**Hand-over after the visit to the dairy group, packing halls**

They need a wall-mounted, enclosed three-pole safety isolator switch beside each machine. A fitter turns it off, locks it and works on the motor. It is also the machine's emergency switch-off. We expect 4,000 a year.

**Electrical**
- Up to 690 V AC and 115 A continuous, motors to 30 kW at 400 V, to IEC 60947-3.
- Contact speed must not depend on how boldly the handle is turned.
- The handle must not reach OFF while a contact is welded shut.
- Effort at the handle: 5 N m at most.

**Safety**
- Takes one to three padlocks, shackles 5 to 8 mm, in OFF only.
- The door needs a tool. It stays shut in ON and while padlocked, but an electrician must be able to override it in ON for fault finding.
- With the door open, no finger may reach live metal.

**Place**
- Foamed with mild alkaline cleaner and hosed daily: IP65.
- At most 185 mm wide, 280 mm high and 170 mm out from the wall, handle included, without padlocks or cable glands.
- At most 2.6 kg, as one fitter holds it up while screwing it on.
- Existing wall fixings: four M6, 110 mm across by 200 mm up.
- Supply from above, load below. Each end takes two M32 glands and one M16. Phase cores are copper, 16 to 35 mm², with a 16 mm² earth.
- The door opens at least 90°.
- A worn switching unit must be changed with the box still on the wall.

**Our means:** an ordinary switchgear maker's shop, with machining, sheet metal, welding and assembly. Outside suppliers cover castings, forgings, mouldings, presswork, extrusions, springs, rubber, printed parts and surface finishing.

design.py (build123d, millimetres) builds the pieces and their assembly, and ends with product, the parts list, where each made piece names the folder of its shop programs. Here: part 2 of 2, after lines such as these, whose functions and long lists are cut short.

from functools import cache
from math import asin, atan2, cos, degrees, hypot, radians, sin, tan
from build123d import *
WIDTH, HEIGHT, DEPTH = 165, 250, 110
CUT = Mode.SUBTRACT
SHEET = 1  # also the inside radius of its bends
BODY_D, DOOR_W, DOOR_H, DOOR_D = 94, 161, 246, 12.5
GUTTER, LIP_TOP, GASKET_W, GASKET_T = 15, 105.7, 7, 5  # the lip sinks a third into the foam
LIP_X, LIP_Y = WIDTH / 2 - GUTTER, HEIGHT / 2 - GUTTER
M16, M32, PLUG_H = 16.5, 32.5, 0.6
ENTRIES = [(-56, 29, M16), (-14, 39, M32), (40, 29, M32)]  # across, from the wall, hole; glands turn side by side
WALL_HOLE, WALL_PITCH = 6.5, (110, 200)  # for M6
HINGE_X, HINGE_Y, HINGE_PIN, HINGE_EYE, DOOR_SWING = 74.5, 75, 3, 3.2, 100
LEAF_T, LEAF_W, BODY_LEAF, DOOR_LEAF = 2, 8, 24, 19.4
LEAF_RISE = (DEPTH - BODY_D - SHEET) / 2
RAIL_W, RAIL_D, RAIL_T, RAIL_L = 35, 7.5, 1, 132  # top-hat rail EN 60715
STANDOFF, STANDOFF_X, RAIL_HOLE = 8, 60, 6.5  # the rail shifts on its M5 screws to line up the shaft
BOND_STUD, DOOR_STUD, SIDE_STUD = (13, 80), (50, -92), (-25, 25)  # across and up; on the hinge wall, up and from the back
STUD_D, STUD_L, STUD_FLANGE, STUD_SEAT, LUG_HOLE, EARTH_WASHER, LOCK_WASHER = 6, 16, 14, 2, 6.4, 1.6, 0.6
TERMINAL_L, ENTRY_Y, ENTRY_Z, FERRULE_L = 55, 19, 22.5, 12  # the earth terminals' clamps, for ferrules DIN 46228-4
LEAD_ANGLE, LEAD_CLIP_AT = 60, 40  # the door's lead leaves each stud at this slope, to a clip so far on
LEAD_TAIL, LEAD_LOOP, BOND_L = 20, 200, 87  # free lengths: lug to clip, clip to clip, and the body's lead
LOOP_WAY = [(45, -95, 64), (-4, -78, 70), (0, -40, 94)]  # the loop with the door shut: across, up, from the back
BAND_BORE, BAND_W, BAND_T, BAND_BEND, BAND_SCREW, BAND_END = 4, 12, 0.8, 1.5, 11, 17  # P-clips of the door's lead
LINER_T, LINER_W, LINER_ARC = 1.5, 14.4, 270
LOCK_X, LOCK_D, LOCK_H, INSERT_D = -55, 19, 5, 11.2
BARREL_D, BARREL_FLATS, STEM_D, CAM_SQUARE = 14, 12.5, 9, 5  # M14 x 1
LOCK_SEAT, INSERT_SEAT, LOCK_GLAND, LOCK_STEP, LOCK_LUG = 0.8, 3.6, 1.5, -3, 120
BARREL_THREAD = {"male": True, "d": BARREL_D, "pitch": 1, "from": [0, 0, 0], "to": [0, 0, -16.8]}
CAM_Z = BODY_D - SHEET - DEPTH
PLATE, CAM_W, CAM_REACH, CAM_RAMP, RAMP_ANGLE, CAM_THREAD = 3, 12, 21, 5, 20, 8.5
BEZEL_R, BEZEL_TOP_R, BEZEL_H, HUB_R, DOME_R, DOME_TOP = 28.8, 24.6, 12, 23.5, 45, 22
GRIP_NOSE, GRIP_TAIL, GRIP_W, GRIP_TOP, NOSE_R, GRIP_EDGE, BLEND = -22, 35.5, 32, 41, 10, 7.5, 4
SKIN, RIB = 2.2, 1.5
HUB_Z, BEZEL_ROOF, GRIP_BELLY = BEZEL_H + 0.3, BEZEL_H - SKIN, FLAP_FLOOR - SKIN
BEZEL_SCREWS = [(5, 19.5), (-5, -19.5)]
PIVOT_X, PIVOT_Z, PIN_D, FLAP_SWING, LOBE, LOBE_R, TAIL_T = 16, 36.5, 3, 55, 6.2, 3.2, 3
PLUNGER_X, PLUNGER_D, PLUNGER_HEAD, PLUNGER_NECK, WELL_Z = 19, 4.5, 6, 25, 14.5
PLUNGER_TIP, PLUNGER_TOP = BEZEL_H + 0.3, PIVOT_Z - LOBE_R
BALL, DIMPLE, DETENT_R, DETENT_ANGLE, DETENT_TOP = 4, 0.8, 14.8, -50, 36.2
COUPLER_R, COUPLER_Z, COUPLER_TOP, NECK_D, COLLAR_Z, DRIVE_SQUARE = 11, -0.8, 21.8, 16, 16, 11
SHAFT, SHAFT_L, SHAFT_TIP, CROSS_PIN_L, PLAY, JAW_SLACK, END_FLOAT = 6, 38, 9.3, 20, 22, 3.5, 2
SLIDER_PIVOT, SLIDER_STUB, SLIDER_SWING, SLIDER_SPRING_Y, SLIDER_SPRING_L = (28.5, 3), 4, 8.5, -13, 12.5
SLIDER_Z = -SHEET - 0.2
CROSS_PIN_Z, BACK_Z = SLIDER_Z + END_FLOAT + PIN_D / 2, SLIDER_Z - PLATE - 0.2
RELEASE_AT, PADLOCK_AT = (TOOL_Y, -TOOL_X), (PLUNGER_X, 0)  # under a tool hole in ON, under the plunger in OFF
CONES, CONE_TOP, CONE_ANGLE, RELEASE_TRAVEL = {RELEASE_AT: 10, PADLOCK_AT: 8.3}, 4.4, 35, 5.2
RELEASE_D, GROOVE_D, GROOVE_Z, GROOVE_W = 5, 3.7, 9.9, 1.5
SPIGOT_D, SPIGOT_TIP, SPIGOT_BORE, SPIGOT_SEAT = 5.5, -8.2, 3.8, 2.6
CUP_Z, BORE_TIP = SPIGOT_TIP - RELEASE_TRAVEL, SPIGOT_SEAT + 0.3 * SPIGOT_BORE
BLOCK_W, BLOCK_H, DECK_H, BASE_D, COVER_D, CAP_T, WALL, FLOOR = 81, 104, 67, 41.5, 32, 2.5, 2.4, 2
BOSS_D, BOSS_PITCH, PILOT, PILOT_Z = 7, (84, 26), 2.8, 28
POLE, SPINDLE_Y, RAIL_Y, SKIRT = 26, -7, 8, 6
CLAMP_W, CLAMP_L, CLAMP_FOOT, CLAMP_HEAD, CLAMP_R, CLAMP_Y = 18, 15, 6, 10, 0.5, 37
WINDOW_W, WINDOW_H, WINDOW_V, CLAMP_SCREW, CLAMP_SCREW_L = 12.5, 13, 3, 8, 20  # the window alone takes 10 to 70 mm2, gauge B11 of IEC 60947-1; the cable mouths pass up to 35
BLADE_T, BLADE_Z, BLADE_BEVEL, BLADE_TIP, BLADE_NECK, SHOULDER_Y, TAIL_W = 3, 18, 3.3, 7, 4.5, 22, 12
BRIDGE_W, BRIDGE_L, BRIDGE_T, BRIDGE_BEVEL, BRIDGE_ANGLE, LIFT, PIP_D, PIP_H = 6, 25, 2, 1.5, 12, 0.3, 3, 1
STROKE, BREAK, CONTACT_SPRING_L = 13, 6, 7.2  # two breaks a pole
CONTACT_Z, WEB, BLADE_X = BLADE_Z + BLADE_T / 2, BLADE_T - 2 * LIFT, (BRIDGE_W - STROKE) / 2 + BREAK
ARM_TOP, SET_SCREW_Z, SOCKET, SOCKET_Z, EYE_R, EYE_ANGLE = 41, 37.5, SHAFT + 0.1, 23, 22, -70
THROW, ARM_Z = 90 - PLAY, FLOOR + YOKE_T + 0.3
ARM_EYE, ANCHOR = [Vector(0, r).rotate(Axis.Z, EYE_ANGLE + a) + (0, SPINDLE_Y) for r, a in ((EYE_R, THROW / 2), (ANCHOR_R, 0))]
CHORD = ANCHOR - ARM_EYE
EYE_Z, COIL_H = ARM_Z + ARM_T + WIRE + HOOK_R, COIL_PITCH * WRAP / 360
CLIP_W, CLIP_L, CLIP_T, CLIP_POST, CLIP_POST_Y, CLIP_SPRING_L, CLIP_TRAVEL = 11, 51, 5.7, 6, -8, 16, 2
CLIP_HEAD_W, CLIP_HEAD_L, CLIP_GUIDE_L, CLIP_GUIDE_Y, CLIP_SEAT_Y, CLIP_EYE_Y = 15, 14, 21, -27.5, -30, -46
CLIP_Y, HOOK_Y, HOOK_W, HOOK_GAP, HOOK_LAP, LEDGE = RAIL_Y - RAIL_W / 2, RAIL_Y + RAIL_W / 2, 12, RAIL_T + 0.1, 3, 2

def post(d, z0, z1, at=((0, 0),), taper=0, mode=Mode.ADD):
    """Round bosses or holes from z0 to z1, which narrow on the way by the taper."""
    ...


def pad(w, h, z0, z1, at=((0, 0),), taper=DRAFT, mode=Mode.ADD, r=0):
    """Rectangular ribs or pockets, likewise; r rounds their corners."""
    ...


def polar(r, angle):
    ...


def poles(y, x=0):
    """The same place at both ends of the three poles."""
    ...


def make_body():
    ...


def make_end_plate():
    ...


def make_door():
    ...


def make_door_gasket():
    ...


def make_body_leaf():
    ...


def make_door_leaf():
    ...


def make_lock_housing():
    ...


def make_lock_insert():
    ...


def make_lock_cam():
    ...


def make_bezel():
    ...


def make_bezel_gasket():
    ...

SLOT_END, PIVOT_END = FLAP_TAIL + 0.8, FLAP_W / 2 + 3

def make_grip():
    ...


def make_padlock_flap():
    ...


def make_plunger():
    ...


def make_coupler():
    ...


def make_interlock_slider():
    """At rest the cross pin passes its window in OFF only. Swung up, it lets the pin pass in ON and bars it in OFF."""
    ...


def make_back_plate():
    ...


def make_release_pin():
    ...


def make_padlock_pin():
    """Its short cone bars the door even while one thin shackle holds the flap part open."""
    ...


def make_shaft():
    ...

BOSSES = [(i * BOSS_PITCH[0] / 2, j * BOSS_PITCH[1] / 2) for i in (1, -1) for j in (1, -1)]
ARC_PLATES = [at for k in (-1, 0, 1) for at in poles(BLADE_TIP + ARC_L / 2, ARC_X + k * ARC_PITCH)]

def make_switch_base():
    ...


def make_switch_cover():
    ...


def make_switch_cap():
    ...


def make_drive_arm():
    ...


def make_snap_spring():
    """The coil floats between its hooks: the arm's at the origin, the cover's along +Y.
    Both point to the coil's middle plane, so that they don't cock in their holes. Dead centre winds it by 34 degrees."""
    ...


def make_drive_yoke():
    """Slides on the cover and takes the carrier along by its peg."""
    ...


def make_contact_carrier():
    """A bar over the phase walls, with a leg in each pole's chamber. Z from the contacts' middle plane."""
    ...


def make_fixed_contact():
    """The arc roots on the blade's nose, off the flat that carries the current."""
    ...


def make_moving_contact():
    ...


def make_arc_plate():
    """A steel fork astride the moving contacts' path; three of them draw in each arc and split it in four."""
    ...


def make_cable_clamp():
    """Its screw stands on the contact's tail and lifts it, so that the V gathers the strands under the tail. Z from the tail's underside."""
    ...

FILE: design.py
def make_rail_clip():
    """Y from the rail's lower edge."""
    with BuildPart() as p:
        for z in (-0.1, -CLIP_T):
            for w, length in ((CLIP_W, CLIP_L), (CLIP_HEAD_W, CLIP_HEAD_L)):
                pad(w, length, -HOOK_GAP, z, [(0, -length / 2)])
        pad(CLIP_HEAD_W, 3, -HOOK_GAP, -CLIP_T)  # nose
        with BuildSketch(Plane.YZ):  # its lead-in runs across the head, out to the back face
            Polygon((-1.5, -CLIP_T), (1.5, -CLIP_T), (1.5, -HOOK_GAP - 0.6), align=None)
        extrude(amount=CLIP_HEAD_W, both=True, mode=CUT)
        pad(CLIP_POST + 0.4, CLIP_POST + CLIP_TRAVEL + 0.5, 0, -CLIP_T, [(0, CLIP_POST_Y + (CLIP_TRAVEL - 0.5) / 2)], mode=CUT)
        pad(4.4, 1.5 * CLIP_SPRING_L, 0, -4.2, [(0, CLIP_SEAT_Y + CLIP_SPRING_L / 4)], mode=CUT)  # takes the spring and its seat
        pad(CLIP_POST + 0.4, 5.5, 0, -CLIP_T, [(0, CLIP_EYE_Y)], mode=CUT)  # screwdriver eye
    return p.part


# ---- Coil springs: wire, outside, active coils, free and fitted length

SPRINGS = {"contact": (0.6, 5, 4, 10, CONTACT_SPRING_L), "plunger": (0.5, 5.8, 6, 14.5, PLUNGER_NECK - WELL_Z),
           "detent": (0.6, 3.6, 18, 26, DETENT_TOP - BEZEL_H - BALL + DIMPLE), "slider": (0.4, 3.2, 13, 17.5, SLIDER_SPRING_L),
           "pin": (0.5, 3.5, 15, 21.5, SPIGOT_SEAT - CUP_Z), "clip": (0.6, 4, 12, 20, CLIP_SPRING_L)}


def ring(bore, outside, height):
    with BuildPart() as p:
        post(outside, 0, height)
        post(bore, 0, height, mode=CUT)
    return p.part


def make_spring(name):
    wire, outside, _, _, fitted = SPRINGS[name]
    return ring(outside - 2 * wire, outside, fitted)


# ---- Bought parts, without the slits, grooves, teeth and catches of pins, washers and terminals

def make_pan_screw(d, length, head, high, point=0):
    with BuildPart() as p:
        post(head, 0, high)
        fillet(p.edges().sort_by(Axis.Z)[-1], high / 2)
        post(d, 0, point - length)
        if point:
            post(d, point - length, -length, taper=26.5)
        for w, h in ((d, d / 5), (d / 5, d)):
            pad(w, h, high, high / 2, taper=0, mode=CUT)
    return p.part


def make_set_screw(d, length, dog=0):
    with BuildPart() as p:
        post(d, 0, dog - length)
        chamfer(p.edges().sort_by(Axis.Z)[0], 0.075 * d)
        if dog:
            post(0.625 * d, 0, -length)
        with BuildSketch():
            RegularPolygon(d / 4, 6, major_radius=False)
        extrude(amount=-0.6 * d, mode=CUT)
    return p.part


def make_nut(d, flats, high):
    with BuildPart() as p:
        with BuildSketch():
            RegularPolygon(flats / 2, 6, major_radius=False, rotation=30)
            Circle(d / 2, mode=CUT)
        extrude(amount=high)
    return p.part


def make_o_ring(bore, cord):
    return Torus((bore + cord) / 2, cord / 2)


def make_plug(hole):
    with BuildPart() as p:
        post(hole + 3.5, 0, PLUG_H, taper=50)
        post(hole + 0.6, 0, -SHEET)
        post(hole + 1.8, -SHEET, -4, taper=25)
        post(hole - 4, -4, -0.7, mode=CUT)
    return p.part


def make_rail():
    with BuildPart() as p:
        pad(RAIL_L, RAIL_W, 0, -RAIL_T, taper=0)
        pad(RAIL_L, 27, 0, -RAIL_D, taper=0)
        pad(RAIL_L, 27 - 2 * RAIL_T, 0, RAIL_T - RAIL_D, taper=0, mode=CUT)
        post(RAIL_HOLE, 0, -RAIL_D, [(STANDOFF_X, 0), (-STANDOFF_X, 0)], mode=CUT)
    return p.part


def make_standoff():
    with BuildPart() as p:
        post(8, 0, STANDOFF)
        post(5, 1, STANDOFF, mode=CUT)
    return p.part


def make_earth_terminal():
    with BuildPart() as p:
        pad(12, TERMINAL_L, -5.5, 36, taper=0)
        pad(12, 38, 36, 47, taper=0)
        pad(20, RAIL_W + 1, -5.5, -RAIL_T, taper=15, mode=CUT)
        pad(12, RAIL_W, -RAIL_T, 0, taper=0, mode=CUT)
        for end in (Rot(X=90), Rot(X=-90)):  # a clamp, behind an entry that takes the ferrule's collar
            with Locations(Pos(Z=ENTRY_Z) * end * Pos(Z=ENTRY_Y)):
                Box(8, 9, FERRULE_L, align=(Align.CENTER, Align.CENTER, Align.MAX), mode=CUT)
                Box(10, 11, TERMINAL_L / 2, align=(Align.CENTER, Align.CENTER, Align.MIN), mode=CUT)
        post(7, 47, 38, [(0, y) for y in (-12, 0, 12)], mode=CUT)
    return p.part


def make_earth_stud():
    with BuildPart() as p:
        post(STUD_FLANGE, 0, STUD_SEAT)
        post(STUD_D, STUD_SEAT, STUD_L)
    return p.part


EARTH_LUG = dict(palm=12, thick=1.7, length=26, tube=5.5, bore=3.8, barrel=8)  # 6 mm2
BONDING_LUG = dict(palm=12, thick=2, length=30, tube=7.5, bore=5.5, barrel=11)  # 16 mm2


def make_ring_lug(palm, thick, length, tube, bore, barrel):
    end = length - palm / 2
    with BuildPart() as lug:
        with BuildSketch():
            Circle(palm / 2)
            with Locations((palm / 4, 0)):
                Rectangle(palm / 2 + 0.2, palm)
            Circle(LUG_HOLE / 2, mode=Mode.SUBTRACT)
        extrude(amount=thick)
        with BuildSketch(Plane.YZ.offset(palm / 2)):  # the flat palm opens into the tube
            with Locations((0, thick / 2)):
                RectangleRounded(palm, thick, 0.2 * thick)
        with BuildSketch(Plane.YZ.offset(end - barrel)):
            with Locations((0, tube / 2)):
                RectangleRounded(tube, tube, tube / 2 - 0.02)  # as good as round
        loft()
        with BuildSketch(Plane.YZ.offset(end - barrel)):
            with Locations((0, tube / 2)):
                Circle(tube / 2)
        extrude(amount=barrel)
        with BuildSketch(Plane.YZ.offset(end)):
            with Locations((0, tube / 2)):
                Circle(bore / 2)
        extrude(amount=-barrel, mode=Mode.SUBTRACT)
        with Locations((end - barrel + 1.3, 0, tube)):
            Cylinder(0.8, tube, mode=Mode.SUBTRACT)  # to see that the wire is home
    return lug.part


BAND_R, BAND_LEGS = BAND_BORE / 2 + LINER_T + BAND_T / 2, 2 * BAND_T + 0.2
BAND_SEAT = BAND_R + BAND_T / 2 - BAND_LEGS


def make_lead_clip():
    """The lead runs along X. Both legs lie on a stand-off, and the loop hangs beside it, about level with the lug."""
    bend, leg = BAND_BEND + BAND_T / 2, BAND_SEAT + BAND_T / 2
    rise = degrees(asin((leg - bend) / (BAND_R + bend)))
    with BuildPart() as p:
        with BuildLine(Plane.YZ):
            Line((BAND_END, BAND_R), (0, BAND_R))
            CenterArc((0, 0), BAND_R, 90, 270 + rise)
            CenterArc(polar(BAND_R + bend, rise), bend, 180 + rise, -90 - rise)
            Line((polar(BAND_R + bend, rise)[0], leg), (BAND_END, leg))
        with BuildSketch(Plane.XZ.offset(-BAND_END)):
            with Locations((0, BAND_R)):
                Rectangle(BAND_W, BAND_T)
        sweep()
        fillet(p.edges().filter_by(Axis.Z).group_by(Axis.Y)[-1], 0.4 * BAND_W)
        post(5.3, 0, 2 * BAND_R, [(0, BAND_SCREW)], mode=CUT)
    return p.part


def make_lead_clip_liner():
    """A rubber channel that covers the band's edges."""
    with BuildPart() as p:
        with BuildSketch(Plane.XZ):
            with Locations((0, BAND_BORE / 2)):
                Rectangle(LINER_W, LINER_T + BAND_T, align=(Align.CENTER, Align.MIN))
            with Locations((0, BAND_R)):
                Rectangle(BAND_W, BAND_T, mode=CUT)
        revolve(axis=Axis.X, revolution_arc=LINER_ARC)
    return p.part


if __name__ == "__main__":
    door = Pos(0, 0, HEIGHT / 2 + PLUG_H) * Rot(X=90)
    back = door * Pos(Z=-DEPTH)
    lock = door * Pos(LOCK_X, 0)
    block = back * Pos(0, -SPINDLE_Y, SHEET + STANDOFF + RAIL_D)
    rail, clip, deck = block * Pos(0, RAIL_Y), block * Pos(0, CLIP_Y), block * Pos(Z=BASE_D)
    spindle = deck * Pos(0, SPINDLE_Y)
    over, upward = Rot(Y=180), Rot(X=-90)
    ends = [back, back * Rot(Z=180)]
    hinges = [Pos(HINGE_X, y) for y in (HINGE_Y, -HINGE_Y)]
    studs = [back * Pos(WIDTH / 2 - SHEET, *SIDE_STUD) * Rot(Y=-90) * Rot(Z=-LEAD_ANGLE), door * Pos(*DOOR_STUD, -SHEET) * over * Rot(Z=LEAD_ANGLE),
             back * Pos(*BOND_STUD, SHEET) * Rot(Z=180)]  # each lead leaves its stud along X
    lugs, lug_sizes = [at * Pos(Z=STUD_SEAT) for at in studs], [EARTH_LUG, EARTH_LUG, BONDING_LUG]
    palms = [at * Pos(Z=size["thick"]) for at, size in zip(lugs, lug_sizes)]
    mouths = [at * Pos(size["length"] - size["palm"] / 2, 0, size["tube"] / 2) for at, size in zip(lugs, lug_sizes)]
    lead_clips = [at * Pos(LEAD_CLIP_AT, 0, STANDOFF - BAND_SEAT) for at in studs[:2]]
    standoffs = [rail * Pos(x, 0, -RAIL_D) for x in (STANDOFF_X, -STANDOFF_X)] + [at * Pos(0, BAND_SCREW, BAND_SEAT) for at in lead_clips]
    washers = [at * Pos(Z=RAIL_T) for at in standoffs[:2]] + [at * Pos(Z=BAND_LEGS) for at in standoffs[2:]]
    terminals = [rail * Pos(side * ((BOSS_PITCH[0] + BOSS_D) / 2 + 6), 0) for side in (1, -1)]
    carrier = block * Pos(-STROKE / 2, 0, CONTACT_Z)
    bridges = [carrier * Pos(k * POLE, 0) * side * Pos(Z=WEB / 2) for side in (Rot(), over) for k in (-1, 0, 1)]
    snap = deck * Pos(ARM_EYE.X, ARM_EYE.Y, EYE_Z) * Rot(Z=-degrees(atan2(CHORD.X, CHORD.Y)))
    ball = door * Pos(*polar(DETENT_R, DETENT_ANGLE), BEZEL_H + BALL / 2 - DIMPLE)
    seats = {"plunger": door * Pos(PLUNGER_X, 0, WELL_Z), "detent": ball * Pos(Z=BALL / 2),
             "slider": door * Pos(SLIDER_PIVOT[0], SLIDER_SPRING_Y, SLIDER_Z - PLATE / 2) * Rot(Y=-90), "clip": clip * Pos(0, CLIP_SEAT_Y, -2.1) * upward}

    assembly = Compound(children=[
        back * make_body(),  # Body
        *[end * make_end_plate() for end in ends],  # End plate
        *[end * Pos(x, HEIGHT / 2, z) * upward * make_plug(d) for end in ends for x, z, d in ENTRIES[:1]],  # Small plug
        *[end * Pos(x, HEIGHT / 2, z) * upward * make_plug(d) for end in ends for x, z, d in ENTRIES[1:]],  # Large plug
        *[back * at * Pos(Z=SHEET) * ring(6, 18, 2) for at in GridLocations(*WALL_PITCH, 2, 2)],  # Wall seal
        door * make_door(),  # Door
        door * Pos(Z=-SHEET - GASKET_T) * make_door_gasket(),  # Door gasket
        *[back * at * Pos(Z=BODY_D) * make_body_leaf() for at in hinges],  # Body leaf
        *[door * at * Pos(Z=-SHEET) * over * make_door_leaf() for at in hinges],  # Door leaf
        *[back * at * Pos(0, -BODY_LEAF / 2, BODY_D + LEAF_RISE) * upward * ring(1.8, HINGE_PIN, BODY_LEAF) for at in hinges],  # Hinge pin
        *[at * make_earth_stud() for at in studs],  # Earth stud
        *[at * make_ring_lug(**EARTH_LUG) for at in lugs[:2]],  # Earth lug
        lugs[2] * make_ring_lug(**BONDING_LUG),  # Bonding lug
        *[at * ring(LUG_HOLE, 12, EARTH_WASHER) for at in palms],  # Earth washer
        *[at * Pos(Z=EARTH_WASHER) * ring(6.1, 11.8, EARTH_WASHER) for at in palms],  # Earth lock washer
        *[at * Pos(Z=2 * EARTH_WASHER) * make_nut(STUD_D, 10, 5.2) for at in palms],  # Earth nut
        *[at * make_lead_clip() for at in lead_clips],  # Lead clip
        *[at * make_lead_clip_liner() for at in lead_clips],  # Lead clip liner
        *[at * ring(5.3, 10, LOCK_WASHER) for at in washers],  # Toothed washer
        *[at * Pos(Z=LOCK_WASHER) * make_pan_screw(5, 8, 9.5, 3.7) for at in washers[2:]],  # Lead clip screw
        lock * make_lock_housing(),  # Lock housing
        lock * ring(BARREL_D, 18, 1),  # Lock seal
        lock * Pos(Z=-SHEET) * over * make_nut(BARREL_D, 17, 2.5),  # Lock nut
        lock * make_lock_insert(),  # Lock insert
        lock * Pos(Z=(LOCK_GLAND + INSERT_SEAT) / 2) * make_o_ring(STEM_D, 1.5),  # Lock O-ring
        lock * Pos(Z=CAM_Z - PLATE) * make_lock_cam(),  # Lock cam
        lock * Pos(Z=CAM_Z - PLATE) * over * ring(3.2, 9, 0.8),  # Washer
        lock * Pos(Z=CAM_Z - PLATE - 0.8) * over * ring(3.1, 6.2, 0.8),  # Spring washer
        lock * Pos(Z=CAM_Z - PLATE - 1.6) * over * make_pan_screw(3, 8, 5.6, 2.4),  # Cam screw
        door * make_bezel(),  # Bezel
        door * make_bezel_gasket(),  # Bezel gasket
        *[door * Pos(*at, BACK_Z - PLATE) * over * make_pan_screw(3.5, 16, 6.6, 2.9, 2.8) for at in BEZEL_SCREWS],  # Bezel screw
        door * Pos(Z=COUPLER_TOP + SKIN) * make_pan_screw(3.5, 9.5, 6.6, 2.9, 2.8),  # Handle screw
        door * make_grip(),  # Grip
        door * make_coupler(),  # Coupler
        door * Pos(Z=BEZEL_ROOF + 1.2) * make_o_ring(NECK_D, 2),  # Hub O-ring
        door * make_padlock_flap(),  # Padlock flap
        door * Pos(PIVOT_X, PIVOT_END, PIVOT_Z) * Rot(X=90) * Solid.make_cylinder(PIN_D / 2, 24),  # Flap pin
        door * Pos(PLUNGER_X, 0) * make_plunger(),  # Plunger
        seats["plunger"] * make_spring("plunger"),  # Plunger spring
        ball * Sphere(BALL / 2),  # Detent ball
        seats["detent"] * make_spring("detent"),  # Detent spring
        door * make_interlock_slider(),  # Interlock slider
        seats["slider"] * make_spring("slider"),  # Slider spring
        door * Pos(*RELEASE_AT) * make_release_pin(),  # Release pin
        door * Pos(*PADLOCK_AT) * make_padlock_pin(),  # Padlock pin
        *[door * Pos(*at, GROOVE_Z + GROOVE_W / 2) * make_o_ring(3.5, 1) for at in CONES],  # Release O-ring
        *[door * Pos(*at, CUP_Z) * make_spring("pin") for at in CONES],  # Pin spring
        door * make_back_plate(),  # Back plate
        door * make_shaft(),  # Shaft
        door * Pos(-CROSS_PIN_L / 2, 0, CROSS_PIN_Z) * Rot(Y=90) * ring(1.8, PIN_D, CROSS_PIN_L),  # Cross pin
        *[at * Pos(Z=-STANDOFF) * make_standoff() for at in standoffs],  # Stand-off
        rail * make_rail(),  # Rail
        *[at * Pos(Z=LOCK_WASHER) * make_pan_screw(5, 8, 9.5, 3.7) for at in washers[:2]],  # Rail screw
        *[at * make_earth_terminal() for at in terminals],  # Earth terminal
        block * make_switch_base(),  # Switch base
        clip * make_rail_clip(),  # Rail clip
        seats["clip"] * make_spring("clip"),  # Clip spring
        clip * Pos(0, CLIP_POST_Y, -CLIP_T - 0.1) * over * ring(3.2, 9, 0.8),  # Washer
        clip * Pos(0, CLIP_POST_Y, -CLIP_T - 0.9) * over * make_pan_screw(2.9, 6.5, 5.5, 2.4, 2.3),  # Clip screw
        *[block * Pos(x, 0, CONTACT_Z) * Rot(X=0 if y > 0 else 180) * make_fixed_contact() for x, y in poles(1)],  # Fixed contact
        *[block * Pos(*at, BLADE_Z) * make_cable_clamp() for at in poles(CLAMP_Y)],  # Cable clamp
        *[block * Pos(*at, BLADE_Z + BLADE_T + CLAMP_SCREW_L) * make_set_screw(CLAMP_SCREW, CLAMP_SCREW_L) for at in poles(CLAMP_Y)],  # Clamp screw
        *[block * Pos(x, y, CONTACT_Z) * Rot(Z=90 if y > 0 else -90) * upward * make_arc_plate() for x, y in ARC_PLATES],  # Arc plate
        carrier * make_contact_carrier(),  # Contact carrier
        *[at * make_moving_contact() for at in bridges],  # Moving contact
        *[at * Pos(Z=BRIDGE_T) * make_spring("contact") for at in bridges],  # Contact spring
        deck * make_switch_cover(),  # Switch cover
        deck * Pos(-STROKE / 2, 0, FLOOR) * make_drive_yoke(),  # Drive yoke
        spindle * Rot(Z=THROW / 2) * make_drive_arm(),  # Drive arm
        spindle * Pos(SHAFT / 2 + 4, 0, SET_SCREW_Z) * Rot(Y=90) * make_set_screw(4, 6, 2),  # Shaft screw
        snap * make_snap_spring(),  # Snap spring
        deck * Pos(Z=COVER_D) * make_switch_cap(),  # Switch cap
        *[deck * Pos(*at, COVER_D + CAP_T) * make_pan_screw(3.5, 45, 6.6, 2.9, 2.8) for at in BOSSES],  # Block screw
    ])

    def point(frame, x=0, y=0, z=0):
        return list((frame * Pos(x, y, z)).position)

    def copies(name, count):
        return [f"{name}-{i + 1}" for i in range(count)]

    def put(names, way, travel=60):
        return {"put": [names] if isinstance(names, str) else names, "from": way, "travel": travel}

    def thread(male, d, pitch, z0, z1):
        return [{"male": male, "d": d, "pitch": pitch, "from": [0, 0, z0], "to": [0, 0, z1]}]

    def unit(name, material, finish, grams, **more):
        return {"bought": name, "material": material, "finish": finish, "grams": grams, **more}

    def coil(name, first, second):
        return {"copy": f"{name.title()} spring-1", "from": [first, point(seats[name])], "to": [second, point(seats[name], z=SPRINGS[name][-1])]}

    def lug_end(stud, lug):
        mouth = mouths[stud - 1]
        return {"on": f"Earth stud-{stud}", "drawn": lug, "by": f"ring M{STUD_D}", "after": lug,
                "at": point(mouth), "out": list(mouth.x_axis.direction), "row": list(mouth.z_axis.direction)}

    def bolt_lug(stud, lug, way):
        return [put(name, way, 30) for name in (lug, f"Earth washer-{stud}", f"Earth lock washer-{stud}", f"Earth nut-{stud}")]

    def clip_lead(i, way):
        return [put(name, way, 30) for name in ([f"Lead clip-{i}", f"Lead clip liner-{i}"], f"Toothed washer-{i + 2}", f"Lead clip screw-{i}")]

    FRONT, REAR, UP, DOWN, RIGHT, LEFT = [0, -1, 0], [0, 1, 0], [0, 0, 1], [0, 0, -1], [1, 0, 0], [-1, 0, 0]
    SIX, STAINLESS = range(1, 7), ("stainless steel 304", "brushed stainless steel")
    made = {
        STAINLESS: ["Body", "End plate", "Door", "Body leaf", "Door leaf", "Plunger spring", "Detent spring", "Slider spring"],
        ("stainless steel 303", "stainless steel"): ["Plunger", "Release pin", "Padlock pin"],
        ("foam", "dark grey foam"): ["Door gasket"],
        ("rubber EPDM", "black rubber"): ["Bezel gasket"],
        ("zinc", "chrome"): ["Lock housing", "Lock insert"],
        ("zinc", "zinc"): ["Coupler", "Drive arm", "Interlock slider"],
        ("mild steel S235", "zinc steel"): ["Lock cam"],
        ("steel DC01", "nickel"): ["Arc plate"],
        ("alloy steel 42CrMo4", "zinc steel"): ["Shaft"],
        ("aluminium 6061-T6", "tin"): ["Cable clamp"],
        ("PA6-GF30", "#fbd03a plastic"): ["Bezel"],
        ("PA6-GF30", "#dc4a42 plastic"): ["Grip", "Padlock flap"],
        ("PA6-GF30 V0", "light grey plastic"): ["Switch base", "Switch cover", "Switch cap"],
        ("PBT-GF30 V0", "dark grey plastic"): ["Contact carrier", "Drive yoke"],
        ("PA6-GF30", "black plastic"): ["Back plate"],
        ("acetal (POM)", "black plastic"): ["Rail clip"],
        ("copper ETP", "silver"): ["Fixed contact", "Moving contact"],
        ("spring steel", "blackened steel"): ["Snap spring", "Contact spring", "Clip spring", "Pin spring"],
    }
    product = {
        "name": "Enclosed safety isolator switch",
        "yearly": 4000,
        "pieces": {
            **{name: {"folder": name.lower().replace(" ", "_"), "material": material, "finish": finish} for (material, finish), names in made.items() for name in names},
            "Small plug": unit("blanking grommet M16, IP67", "rubber EPDM", "dark grey rubber", 0.7),
            "Large plug": unit("blanking grommet M32, IP67", "rubber EPDM", "dark grey rubber", 2.4),
            "Wall seal": unit("self-adhesive sealing washer 6 x 18 x 2", "rubber EPDM", "black rubber", 0.5),  # the fitter's M6 screws and washers squeeze these
            "Hinge pin": unit("spring pin ISO 8752 3 x 24 A2", *STAINLESS, 0.8),
            "Flap pin": unit("grooved pin ISO 8745 3 x 24 A2", *STAINLESS, 1.3),
            "Cross pin": unit("spring pin ISO 8752 3 x 20, hardened", "spring steel", "blackened steel", 0.6),
            "Earth stud": unit("earthing weld stud M6 x 16 with a flange of 14, A2", *STAINLESS, 5, threads=thread(True, STUD_D, 1, STUD_SEAT + 1, STUD_L)),
            "Stand-off": unit("tapped weld stud M5, 8 x 8, ISO 13918 IT, A2", *STAINLESS, 2.2, threads=thread(False, 5, 0.8, 1, STANDOFF)),
            "Earth lug": unit("tubular cable lug 6 mm2, M6, palm 12 wide", "copper", "tin", 2.8),
            "Bonding lug": unit("bare ring terminal 16 mm2, M6", "copper", "tin", 4.9),
            "Toothed washer": unit("toothed lock washer DIN 6797 M5 A2", *STAINLESS, 0.2),
            "Earth washer": {"bought": "ISO7089 M6", "finish": "stainless steel"},
            "Earth lock washer": unit("spring lock washer M6, DIN 127 B, 6.1 x 11.8 x 1.6, A2", "stainless spring steel 301", "stainless steel", 0.8),
            "Earth nut": {"bought": "ISO4032 M6", "finish": "stainless steel"},
            "Lead clip": unit("P-clip 4 mm, band 12 wide, rubber-lined stainless steel, M5", *STAINLESS, 3.8),
            "Lead clip liner": unit("P-clip 4 mm, band 12 wide, rubber-lined stainless steel, M5", "rubber EPDM", "black rubber", 0.5),
            "Lead clip screw": {"bought": "ISO7045 M5x8"},
            "Earth terminal": unit("rail earth terminal 1.5-25 mm2, its foot a screw clamp", "PA6-GF30 V0", "green plastic", 47),  # also the block's end stops
            "Rail": unit("top-hat rail EN 60715 35 x 7.5 x 132", "galvanised steel DX51D", "zinc steel", 46),
            "Rail screw": {"bought": "ISO7045 M5x8"},
            "Lock seal": unit("flat sealing ring 14 x 18 x 1", "rubber NBR", "black rubber", 0.1),
            "Lock nut": unit("lock barrel nut M14 x 1, 17 across flats", "brass C360", "nickel", 2.2, threads=thread(False, BARREL_D, 1, 0, 2.5)),
            "Lock O-ring": {"bought": "ORING 9x1.5"},
            "Hub O-ring": {"bought": "ORING 16x2"},
            "Release O-ring": {"bought": "ORING 3.5x1"},
            "Washer": unit("large washer ISO 7093 M3", "mild steel S235", "zinc steel", 0.35),
            "Spring washer": unit("spring lock washer M3, DIN 127 B, 3.1 x 6.2 x 0.8", "spring steel", "zinc steel", 0.1),
            "Cam screw": {"bought": "ISO7045 M3x8"},
            "Handle screw": {"bought": "TAPPING 3.5x9.5", "finish": "stainless steel"},
            "Bezel screw": {"bought": "TAPPING 3.5x16"},
            "Block screw": {"bought": "TAPPING 3.5x45"},
            "Clip screw": {"bought": "TAPPING 2.9x6.5"},
            "Clamp screw": {"bought": "ISO4026 M8x20"},
            "Shaft screw": unit("dog-point set screw ISO 4028 M4 x 6 with locking patch", "alloy steel 42CrMo4", "blackened steel", 0.4, threads=thread(True, 4, 0.7, 0, -4)),
            "Detent ball": {"bought": "BALL 4", "finish": "stainless steel"},
        },
        "bodies": {
            "box": ["Body-1"],
            "door": ["Door-1", "Door gasket-1", *copies("Door leaf", 2), "Earth stud-2", "Earth lug-2", "Earth washer-2", "Earth lock washer-2", "Earth nut-2",
                     "Stand-off-4", "Lead clip-2", "Lead clip liner-2", "Toothed washer-4", "Lead clip screw-2",
                     "Lock housing-1", "Lock seal-1", "Lock nut-1", "Bezel-1", "Bezel gasket-1", *copies("Bezel screw", 2), "Hub O-ring-1",
                     "Back plate-1", "Slider spring-1", *copies("Pin spring", 2)],
            "lock": ["Lock insert-1", "Lock O-ring-1", "Lock cam-1", "Washer-1", "Spring washer-1", "Cam screw-1"],
            "handle": ["Grip-1", "Coupler-1", "Handle screw-1", "Flap pin-1", "Plunger spring-1", "Detent spring-1"],
            "flap": ["Padlock flap-1"],
            "plunger": ["Plunger-1"],
            "detent": ["Detent ball-1"],
            "slider": ["Interlock slider-1"],
            "release": ["Release pin-1", "Release O-ring-1"],
            "padlock": ["Padlock pin-1", "Release O-ring-2"],
            "arm": ["Drive arm-1", "Shaft-1", "Cross pin-1", "Shaft screw-1"],
            "carrier": ["Contact carrier-1", "Drive yoke-1", *copies("Contact spring", 6)],
            **{f"contact {i}": [f"Moving contact-{i}"] for i in SIX},
            "clip": ["Rail clip-1"],
        },
        "joins": [
            *[[name, "Body-1", "weld"] for name in copies("End plate", 2) + copies("Body leaf", 2)],  # TIG, corners filled and ground
            *[[name, "Door-1", "weld"] for name in copies("Door leaf", 2)],  # along both bends
            *[[name, "Body-1", "weld"] for name in [*copies("Stand-off", 3), "Earth stud-1", "Earth stud-3"]],  # stud welds; an angle gun on the hinge wall
            *[[name, "Door-1", "weld"] for name in ("Stand-off-4", "Earth stud-2")],  # stud welds by capacitor discharge, which leave the face unmarked
            *[[f"Small plug-{i}", f"End plate-{i}", "snap"] for i in (1, 2)],
            *[[f"Large plug-{i}", f"End plate-{(i + 1) // 2}", "snap"] for i in (1, 2, 3, 4)],
            *[[f"Hinge pin-{i}", f"Body leaf-{i}", "press"] for i in (1, 2)],
            *[[name, "Rail-1", "clamp"] for name in copies("Earth terminal", 2)],
            *[[name, "Body-1", "glue"] for name in copies("Wall seal", 4)],
            ["Door gasket-1", "Door-1", "glue"],
            ["Flap pin-1", "Grip-1", "press"], ["Cross pin-1", "Shaft-1", "press"],
        ],
        "joints": [
            {"name": "door", "type": "hinge", "on": "box", "moves": "door", "at": point(back, HINGE_X, 0, BODY_D + LEAF_RISE), "axis": UP,
             "range": [0, DOOR_SWING], "after": {"lock": 90}, "holds_by": "hand"},  # barred when padlocked, and in ON unless the release is pressed
            # When locked, the gasket also presses the cam on the gutter, whose friction holds it
            {"name": "lock", "type": "hinge", "on": "door", "moves": "lock", "at": point(lock), "axis": FRONT, "range": [0, 90], "holds_by": ["Lock O-ring-1", "Lock housing-1"]},
            {"name": "handle", "type": "hinge", "on": "door", "moves": "handle", "at": point(door), "axis": REAR, "range": [0, 90], "holds_by": ["Detent ball-1", "Bezel-1"]},
            {"name": "flap", "type": "hinge", "on": "handle", "moves": "flap", "at": point(door, PIVOT_X, 0, PIVOT_Z), "axis": UP, "range": [0, FLAP_SWING]},  # in OFF only
            {"name": "plunger", "type": "slide", "on": "handle", "moves": "plunger", "at": point(seats["plunger"]), "axis": REAR, "range": [0, PLUNGER_TIP - BEZEL_H + RELEASE_TRAVEL]},
            {"name": "detent", "type": "slide", "on": "handle", "moves": "detent", "at": point(ball), "axis": FRONT, "range": [0, DIMPLE + 0.1]},
            {"name": "release", "type": "slide", "on": "door", "moves": "release", "at": point(door, *RELEASE_AT), "axis": REAR, "range": [0, RELEASE_TRAVEL], "after": {"handle": 90}},
            {"name": "padlock", "type": "slide", "on": "door", "moves": "padlock", "at": point(door, *PADLOCK_AT), "axis": REAR, "range": [0, RELEASE_TRAVEL]},
            {"name": "slider", "type": "hinge", "on": "door", "moves": "slider", "at": point(door, *SLIDER_PIVOT, BACK_Z), "axis": REAR, "range": [0, SLIDER_SWING]},
            {"name": "arm", "type": "hinge", "on": "box", "moves": "arm", "at": point(spindle), "axis": REAR, "range": [0, THROW]},
            {"name": "carrier", "type": "slide", "on": "box", "moves": "carrier", "at": point(block, z=CONTACT_Z), "axis": RIGHT, "range": [0, STROKE]},
            *[{"name": f"contact {i}", "type": "slide", "on": "carrier", "moves": f"contact {i}", "at": point(at), "axis": FRONT if i <= 3 else REAR,
               "range": [0, 2 * LIFT]} for i, at in zip(SIX, bridges)],
            {"name": "clip", "type": "slide", "on": "box", "moves": "clip", "at": point(seats["clip"]), "axis": DOWN, "range": [0, CLIP_TRAVEL]},
        ],
        "stops": [{"joint": joint, "at": at, "between": [first + "-1", second + "-1"]} for joint, limits, first, second in [
            ("door", [DOOR_SWING], "Door", "Body leaf"), ("lock", [0, 90], "Lock insert", "Lock housing"), ("handle", [0, 90], "Coupler", "Bezel"),
            ("flap", [0, FLAP_SWING], "Padlock flap", "Grip"), ("release", [0], "Release pin", "Bezel"), ("release", [RELEASE_TRAVEL], "Release pin", "Back plate"),
            ("clip", [0], "Rail clip", "Rail"), ("clip", [CLIP_TRAVEL], "Rail clip", "Switch base")] for at in limits],
        "followers": [
            # The hand pushes the arm to dead centre; the snap spring then throws arm and carrier ahead of it, to their full travel
            {"joint": "arm", "between": ["Cross pin-1", "Coupler-1"], "pushed": True},
            {"joint": "carrier", "between": ["Drive yoke-1", "Drive arm-1"], "pushed": True},
            *[{"joint": f"contact {i}", "between": [f"Moving contact-{i}", f"Fixed contact-{i}"], "toward": -1} for i in SIX],
            {"joint": "plunger", "between": ["Plunger-1", "Padlock flap-1"], "toward": -1},
            {"joint": "detent", "between": ["Detent ball-1", "Bezel-1"], "toward": -1},
            {"joint": "padlock", "between": ["Padlock pin-1", "Plunger-1"], "toward": -1},
            {"joint": "slider", "between": ["Interlock slider-1", "Release pin-1", "Padlock pin-1"], "toward": -1},
        ],
        "springs": [
            coil("plunger", "handle", "plunger"), coil("detent", "detent", "handle"), coil("slider", "slider", "door"), coil("clip", "box", "clip"),
            *[{"copy": f"Contact spring-{i}", "from": [f"contact {i}", point(at, z=BRIDGE_T)], "to": ["carrier", point(at, z=BRIDGE_T + CONTACT_SPRING_L)]}
              for i, at in zip(SIX, bridges)],
            *[{"copy": f"Pin spring-{i}", "from": ["door", point(door, *at, CUP_Z)], "to": [body, point(door, *at, SPIGOT_SEAT)]}
              for i, body, at in ((1, "release", RELEASE_AT), (2, "padlock", PADLOCK_AT))],
            {"copy": "Snap spring-1", "from": ["arm", point(snap)], "to": ["box", point(snap, 0, CHORD.length)]},
        ],
        "harnesses": [  # H07V-K, for fault current only; 16 mm2 is the earth conductor for the 35 mm2 phases of 115 A
            {"name": "Door earth lead", "after": "Earth lug-1",
             "ends": {"box": lug_end(1, "Earth lug-1"), "door": lug_end(2, "Earth lug-2")},
             "holds": {f"clip{i}": {"by": f"Lead clip liner-{i}", "after": f"Lead clip-{i}", "at": point(at), "along": list(at.x_axis.direction)}
                       for i, at in enumerate(lead_clips, 1)},
             # One open turn below the block, which swings out with the door, clear of lip and gasket
             "runs": [["box", LEAD_TAIL, "clip1", LEAD_LOOP, *[point(back, *at) for at in LOOP_WAY], "clip2", LEAD_TAIL, "door"]],
             "wires": [["PE", "box.1", "door.1", "6 mm2 flex green-yellow"]]},
            {"name": "Body earth lead", "after": "Bonding lug-1",
             "ends": {"stud": lug_end(3, "Bonding lug-1"),
                      "terminal": {"on": "Earth terminal-2", "by": "ferrule", "at": point(terminals[1], 0, ENTRY_Y, ENTRY_Z), "out": UP}},
             "runs": [["terminal", BOND_L, "stud"]],  # behind the supply's cores; three earth clamps stay free
             "wires": [["PE", "terminal.1", "stud.1", "16 mm2 flex green-yellow"]]},
        ],
        "order": [
            put("Body-1", FRONT), put("End plate-1", UP), put("End plate-2", DOWN),
            put([*copies("Body leaf", 2), *copies("Stand-off", 2), "Earth stud-3"], FRONT, 130), put(["Stand-off-3", "Earth stud-1"], LEFT),
            *bolt_lug(1, "Earth lug-1", LEFT), *clip_lead(1, LEFT),  # while the empty box has room for the tools
            *[{"group": f"terminal {i}", "steps": [put(f"Fixed contact-{i}", FRONT), put(f"Cable clamp-{i}", UP if i <= 3 else DOWN), put(f"Clamp screw-{i}", FRONT)]} for i in SIX],
            *[{"group": f"jaw {i}", "steps": [put(f"Moving contact-{i}", FRONT), put(f"Contact spring-{i}", FRONT if i <= 3 else REAR)]} for i in SIX],
            {"group": "carrier", "steps": [put("Contact carrier-1", FRONT), *[{"put": [f"@jaw {i}"], "path": [[0, -PIP_H if i <= 3 else PIP_H, 0], [0, 0, 30]]} for i in SIX]]},
            {"group": "drive", "steps": [put("Drive arm-1", FRONT), put("Snap spring-1", REAR)]},
            {"group": "block", "steps": [
                put("Switch base-1", FRONT), put(copies("Arc plate", len(ARC_PLATES)), FRONT), put("@carrier", FRONT), *[put(f"@terminal {i}", FRONT) for i in SIX],
                *[put(name, FRONT) for name in ("Switch cover-1", "Drive yoke-1", "@drive", "Switch cap-1", copies("Block screw", 4), "Shaft-1")],
                put(["Shaft screw-1", "Cross pin-1"], RIGHT), *[put(name, REAR) for name in ("Clip spring-1", "Rail clip-1", "Washer-2", "Clip screw-1")]]},
            {"group": "chassis", "steps": [put("Rail-1", FRONT), put("@block", RIGHT, 120)]},
            *[put(name, FRONT, 130) for name in ("@chassis", copies("Toothed washer", 2), copies("Rail screw", 2), copies("Wall seal", 4))],
            *[{"put": [f"Earth terminal-{i}"], "path": [[21 * side, 0, 0], [0, -8, 0], [-15 * side, 0, 0], [0, -130, 0]]} for i, side in ((1, 1), (2, -1))],
            *bolt_lug(3, "Bonding lug-1", FRONT),
            {"group": "grip", "steps": [put("Grip-1", FRONT), put("Detent spring-1", REAR), put("Detent ball-1", REAR)]},
            {"group": "release", "steps": [put("Release pin-1", FRONT), put("Release O-ring-1", FRONT)]},
            {"group": "padlock", "steps": [put("Padlock pin-1", FRONT), put("Release O-ring-2", FRONT)]},

            {"group": "interlock", "steps": [put(name, FRONT) for name in ("Back plate-1", "Interlock slider-1", "Slider spring-1", copies("Pin spring", 2))]},
            {"group": "handle", "steps": [
                *[put(name, REAR) for name in ("Bezel-1", "@release", "@padlock", "Hub O-ring-1", "Coupler-1")],
                *[put(name, FRONT) for name in ("@grip", "Handle screw-1", "Plunger spring-1", "Plunger-1", "Padlock flap-1")], put("Flap pin-1", DOWN),
                put("Bezel gasket-1", REAR)]},
            {"group": "insert", "steps": [put("Lock insert-1", FRONT), put("Lock O-ring-1", REAR)]},
            {"group": "door", "steps": [
                *[put(name, REAR) for name in ("Door-1", [*copies("Door leaf", 2), "Earth stud-2", "Stand-off-4"])],
                *[put(name, FRONT) for name in ("Lock seal-1", "Lock housing-1", "@insert", "@handle")],
                *[put(name, REAR) for name in ("@interlock", copies("Bezel screw", 2), "Lock nut-1", "Door gasket-1", "Lock cam-1", "Washer-1", "Spring washer-1", "Cam screw-1")],
                *bolt_lug(2, "Earth lug-2", REAR), *clip_lead(2, REAR)]},  # the door lies on a rest beside the hinge wall
            {"put": ["@door"], "turn": {"at": point(back, -LIP_X - SHEET, 0, BODY_D + SHEET), "axis": UP, "angle": -14},  # cam first, then swung shut
             "path": [[9.2, -2.3, 0], [0, -60, 0]]},
            put("Hinge pin-1", UP, 70), put("Hinge pin-2", DOWN, 70),
            put(["Small plug-1", "Large plug-1", "Large plug-2"], UP), put(["Small plug-2", "Large plug-3", "Large plug-4"], DOWN),
        ],
        "show": [{"move": move, "seconds": seconds, "steady": "handle" in move} for move, seconds in [
            ({"handle": 90}, 1.3), ({"handle": 0}, 1.3), ({"flap": FLAP_SWING}, 0.6), ({"flap": 0}, 0.4), ({"lock": 90}, 0.5), ({"door": DOOR_SWING}, 1.3),
            ({"door": 0}, 1), ({"lock": 0}, 0.4)]],
        "stands": False,
        "mounted": ["Body-1"],
        "spec": {
            "volts": 690, "ip": 65, "size": [WIDTH, DEPTH + GRIP_TOP, HEIGHT], "grams": 2300,
            "mates": [["Rail-1", "DIN rail"], *[[f"End plate-{i}", f"gland hole M{d}"] for i in (1, 2) for d in (16, 32)], ["Body-1", "holes 110 x 200"]],
            "work": [{"drive": "handle", "by": "hand", "out": "carrier", "travel": STROKE, "newtons": 40}],
            "loads": [{"joint": "handle", "newton_metres": 4.5}],
        },
    }
    product["pieces"]["Lock housing"]["threads"] = [BARREL_THREAD]
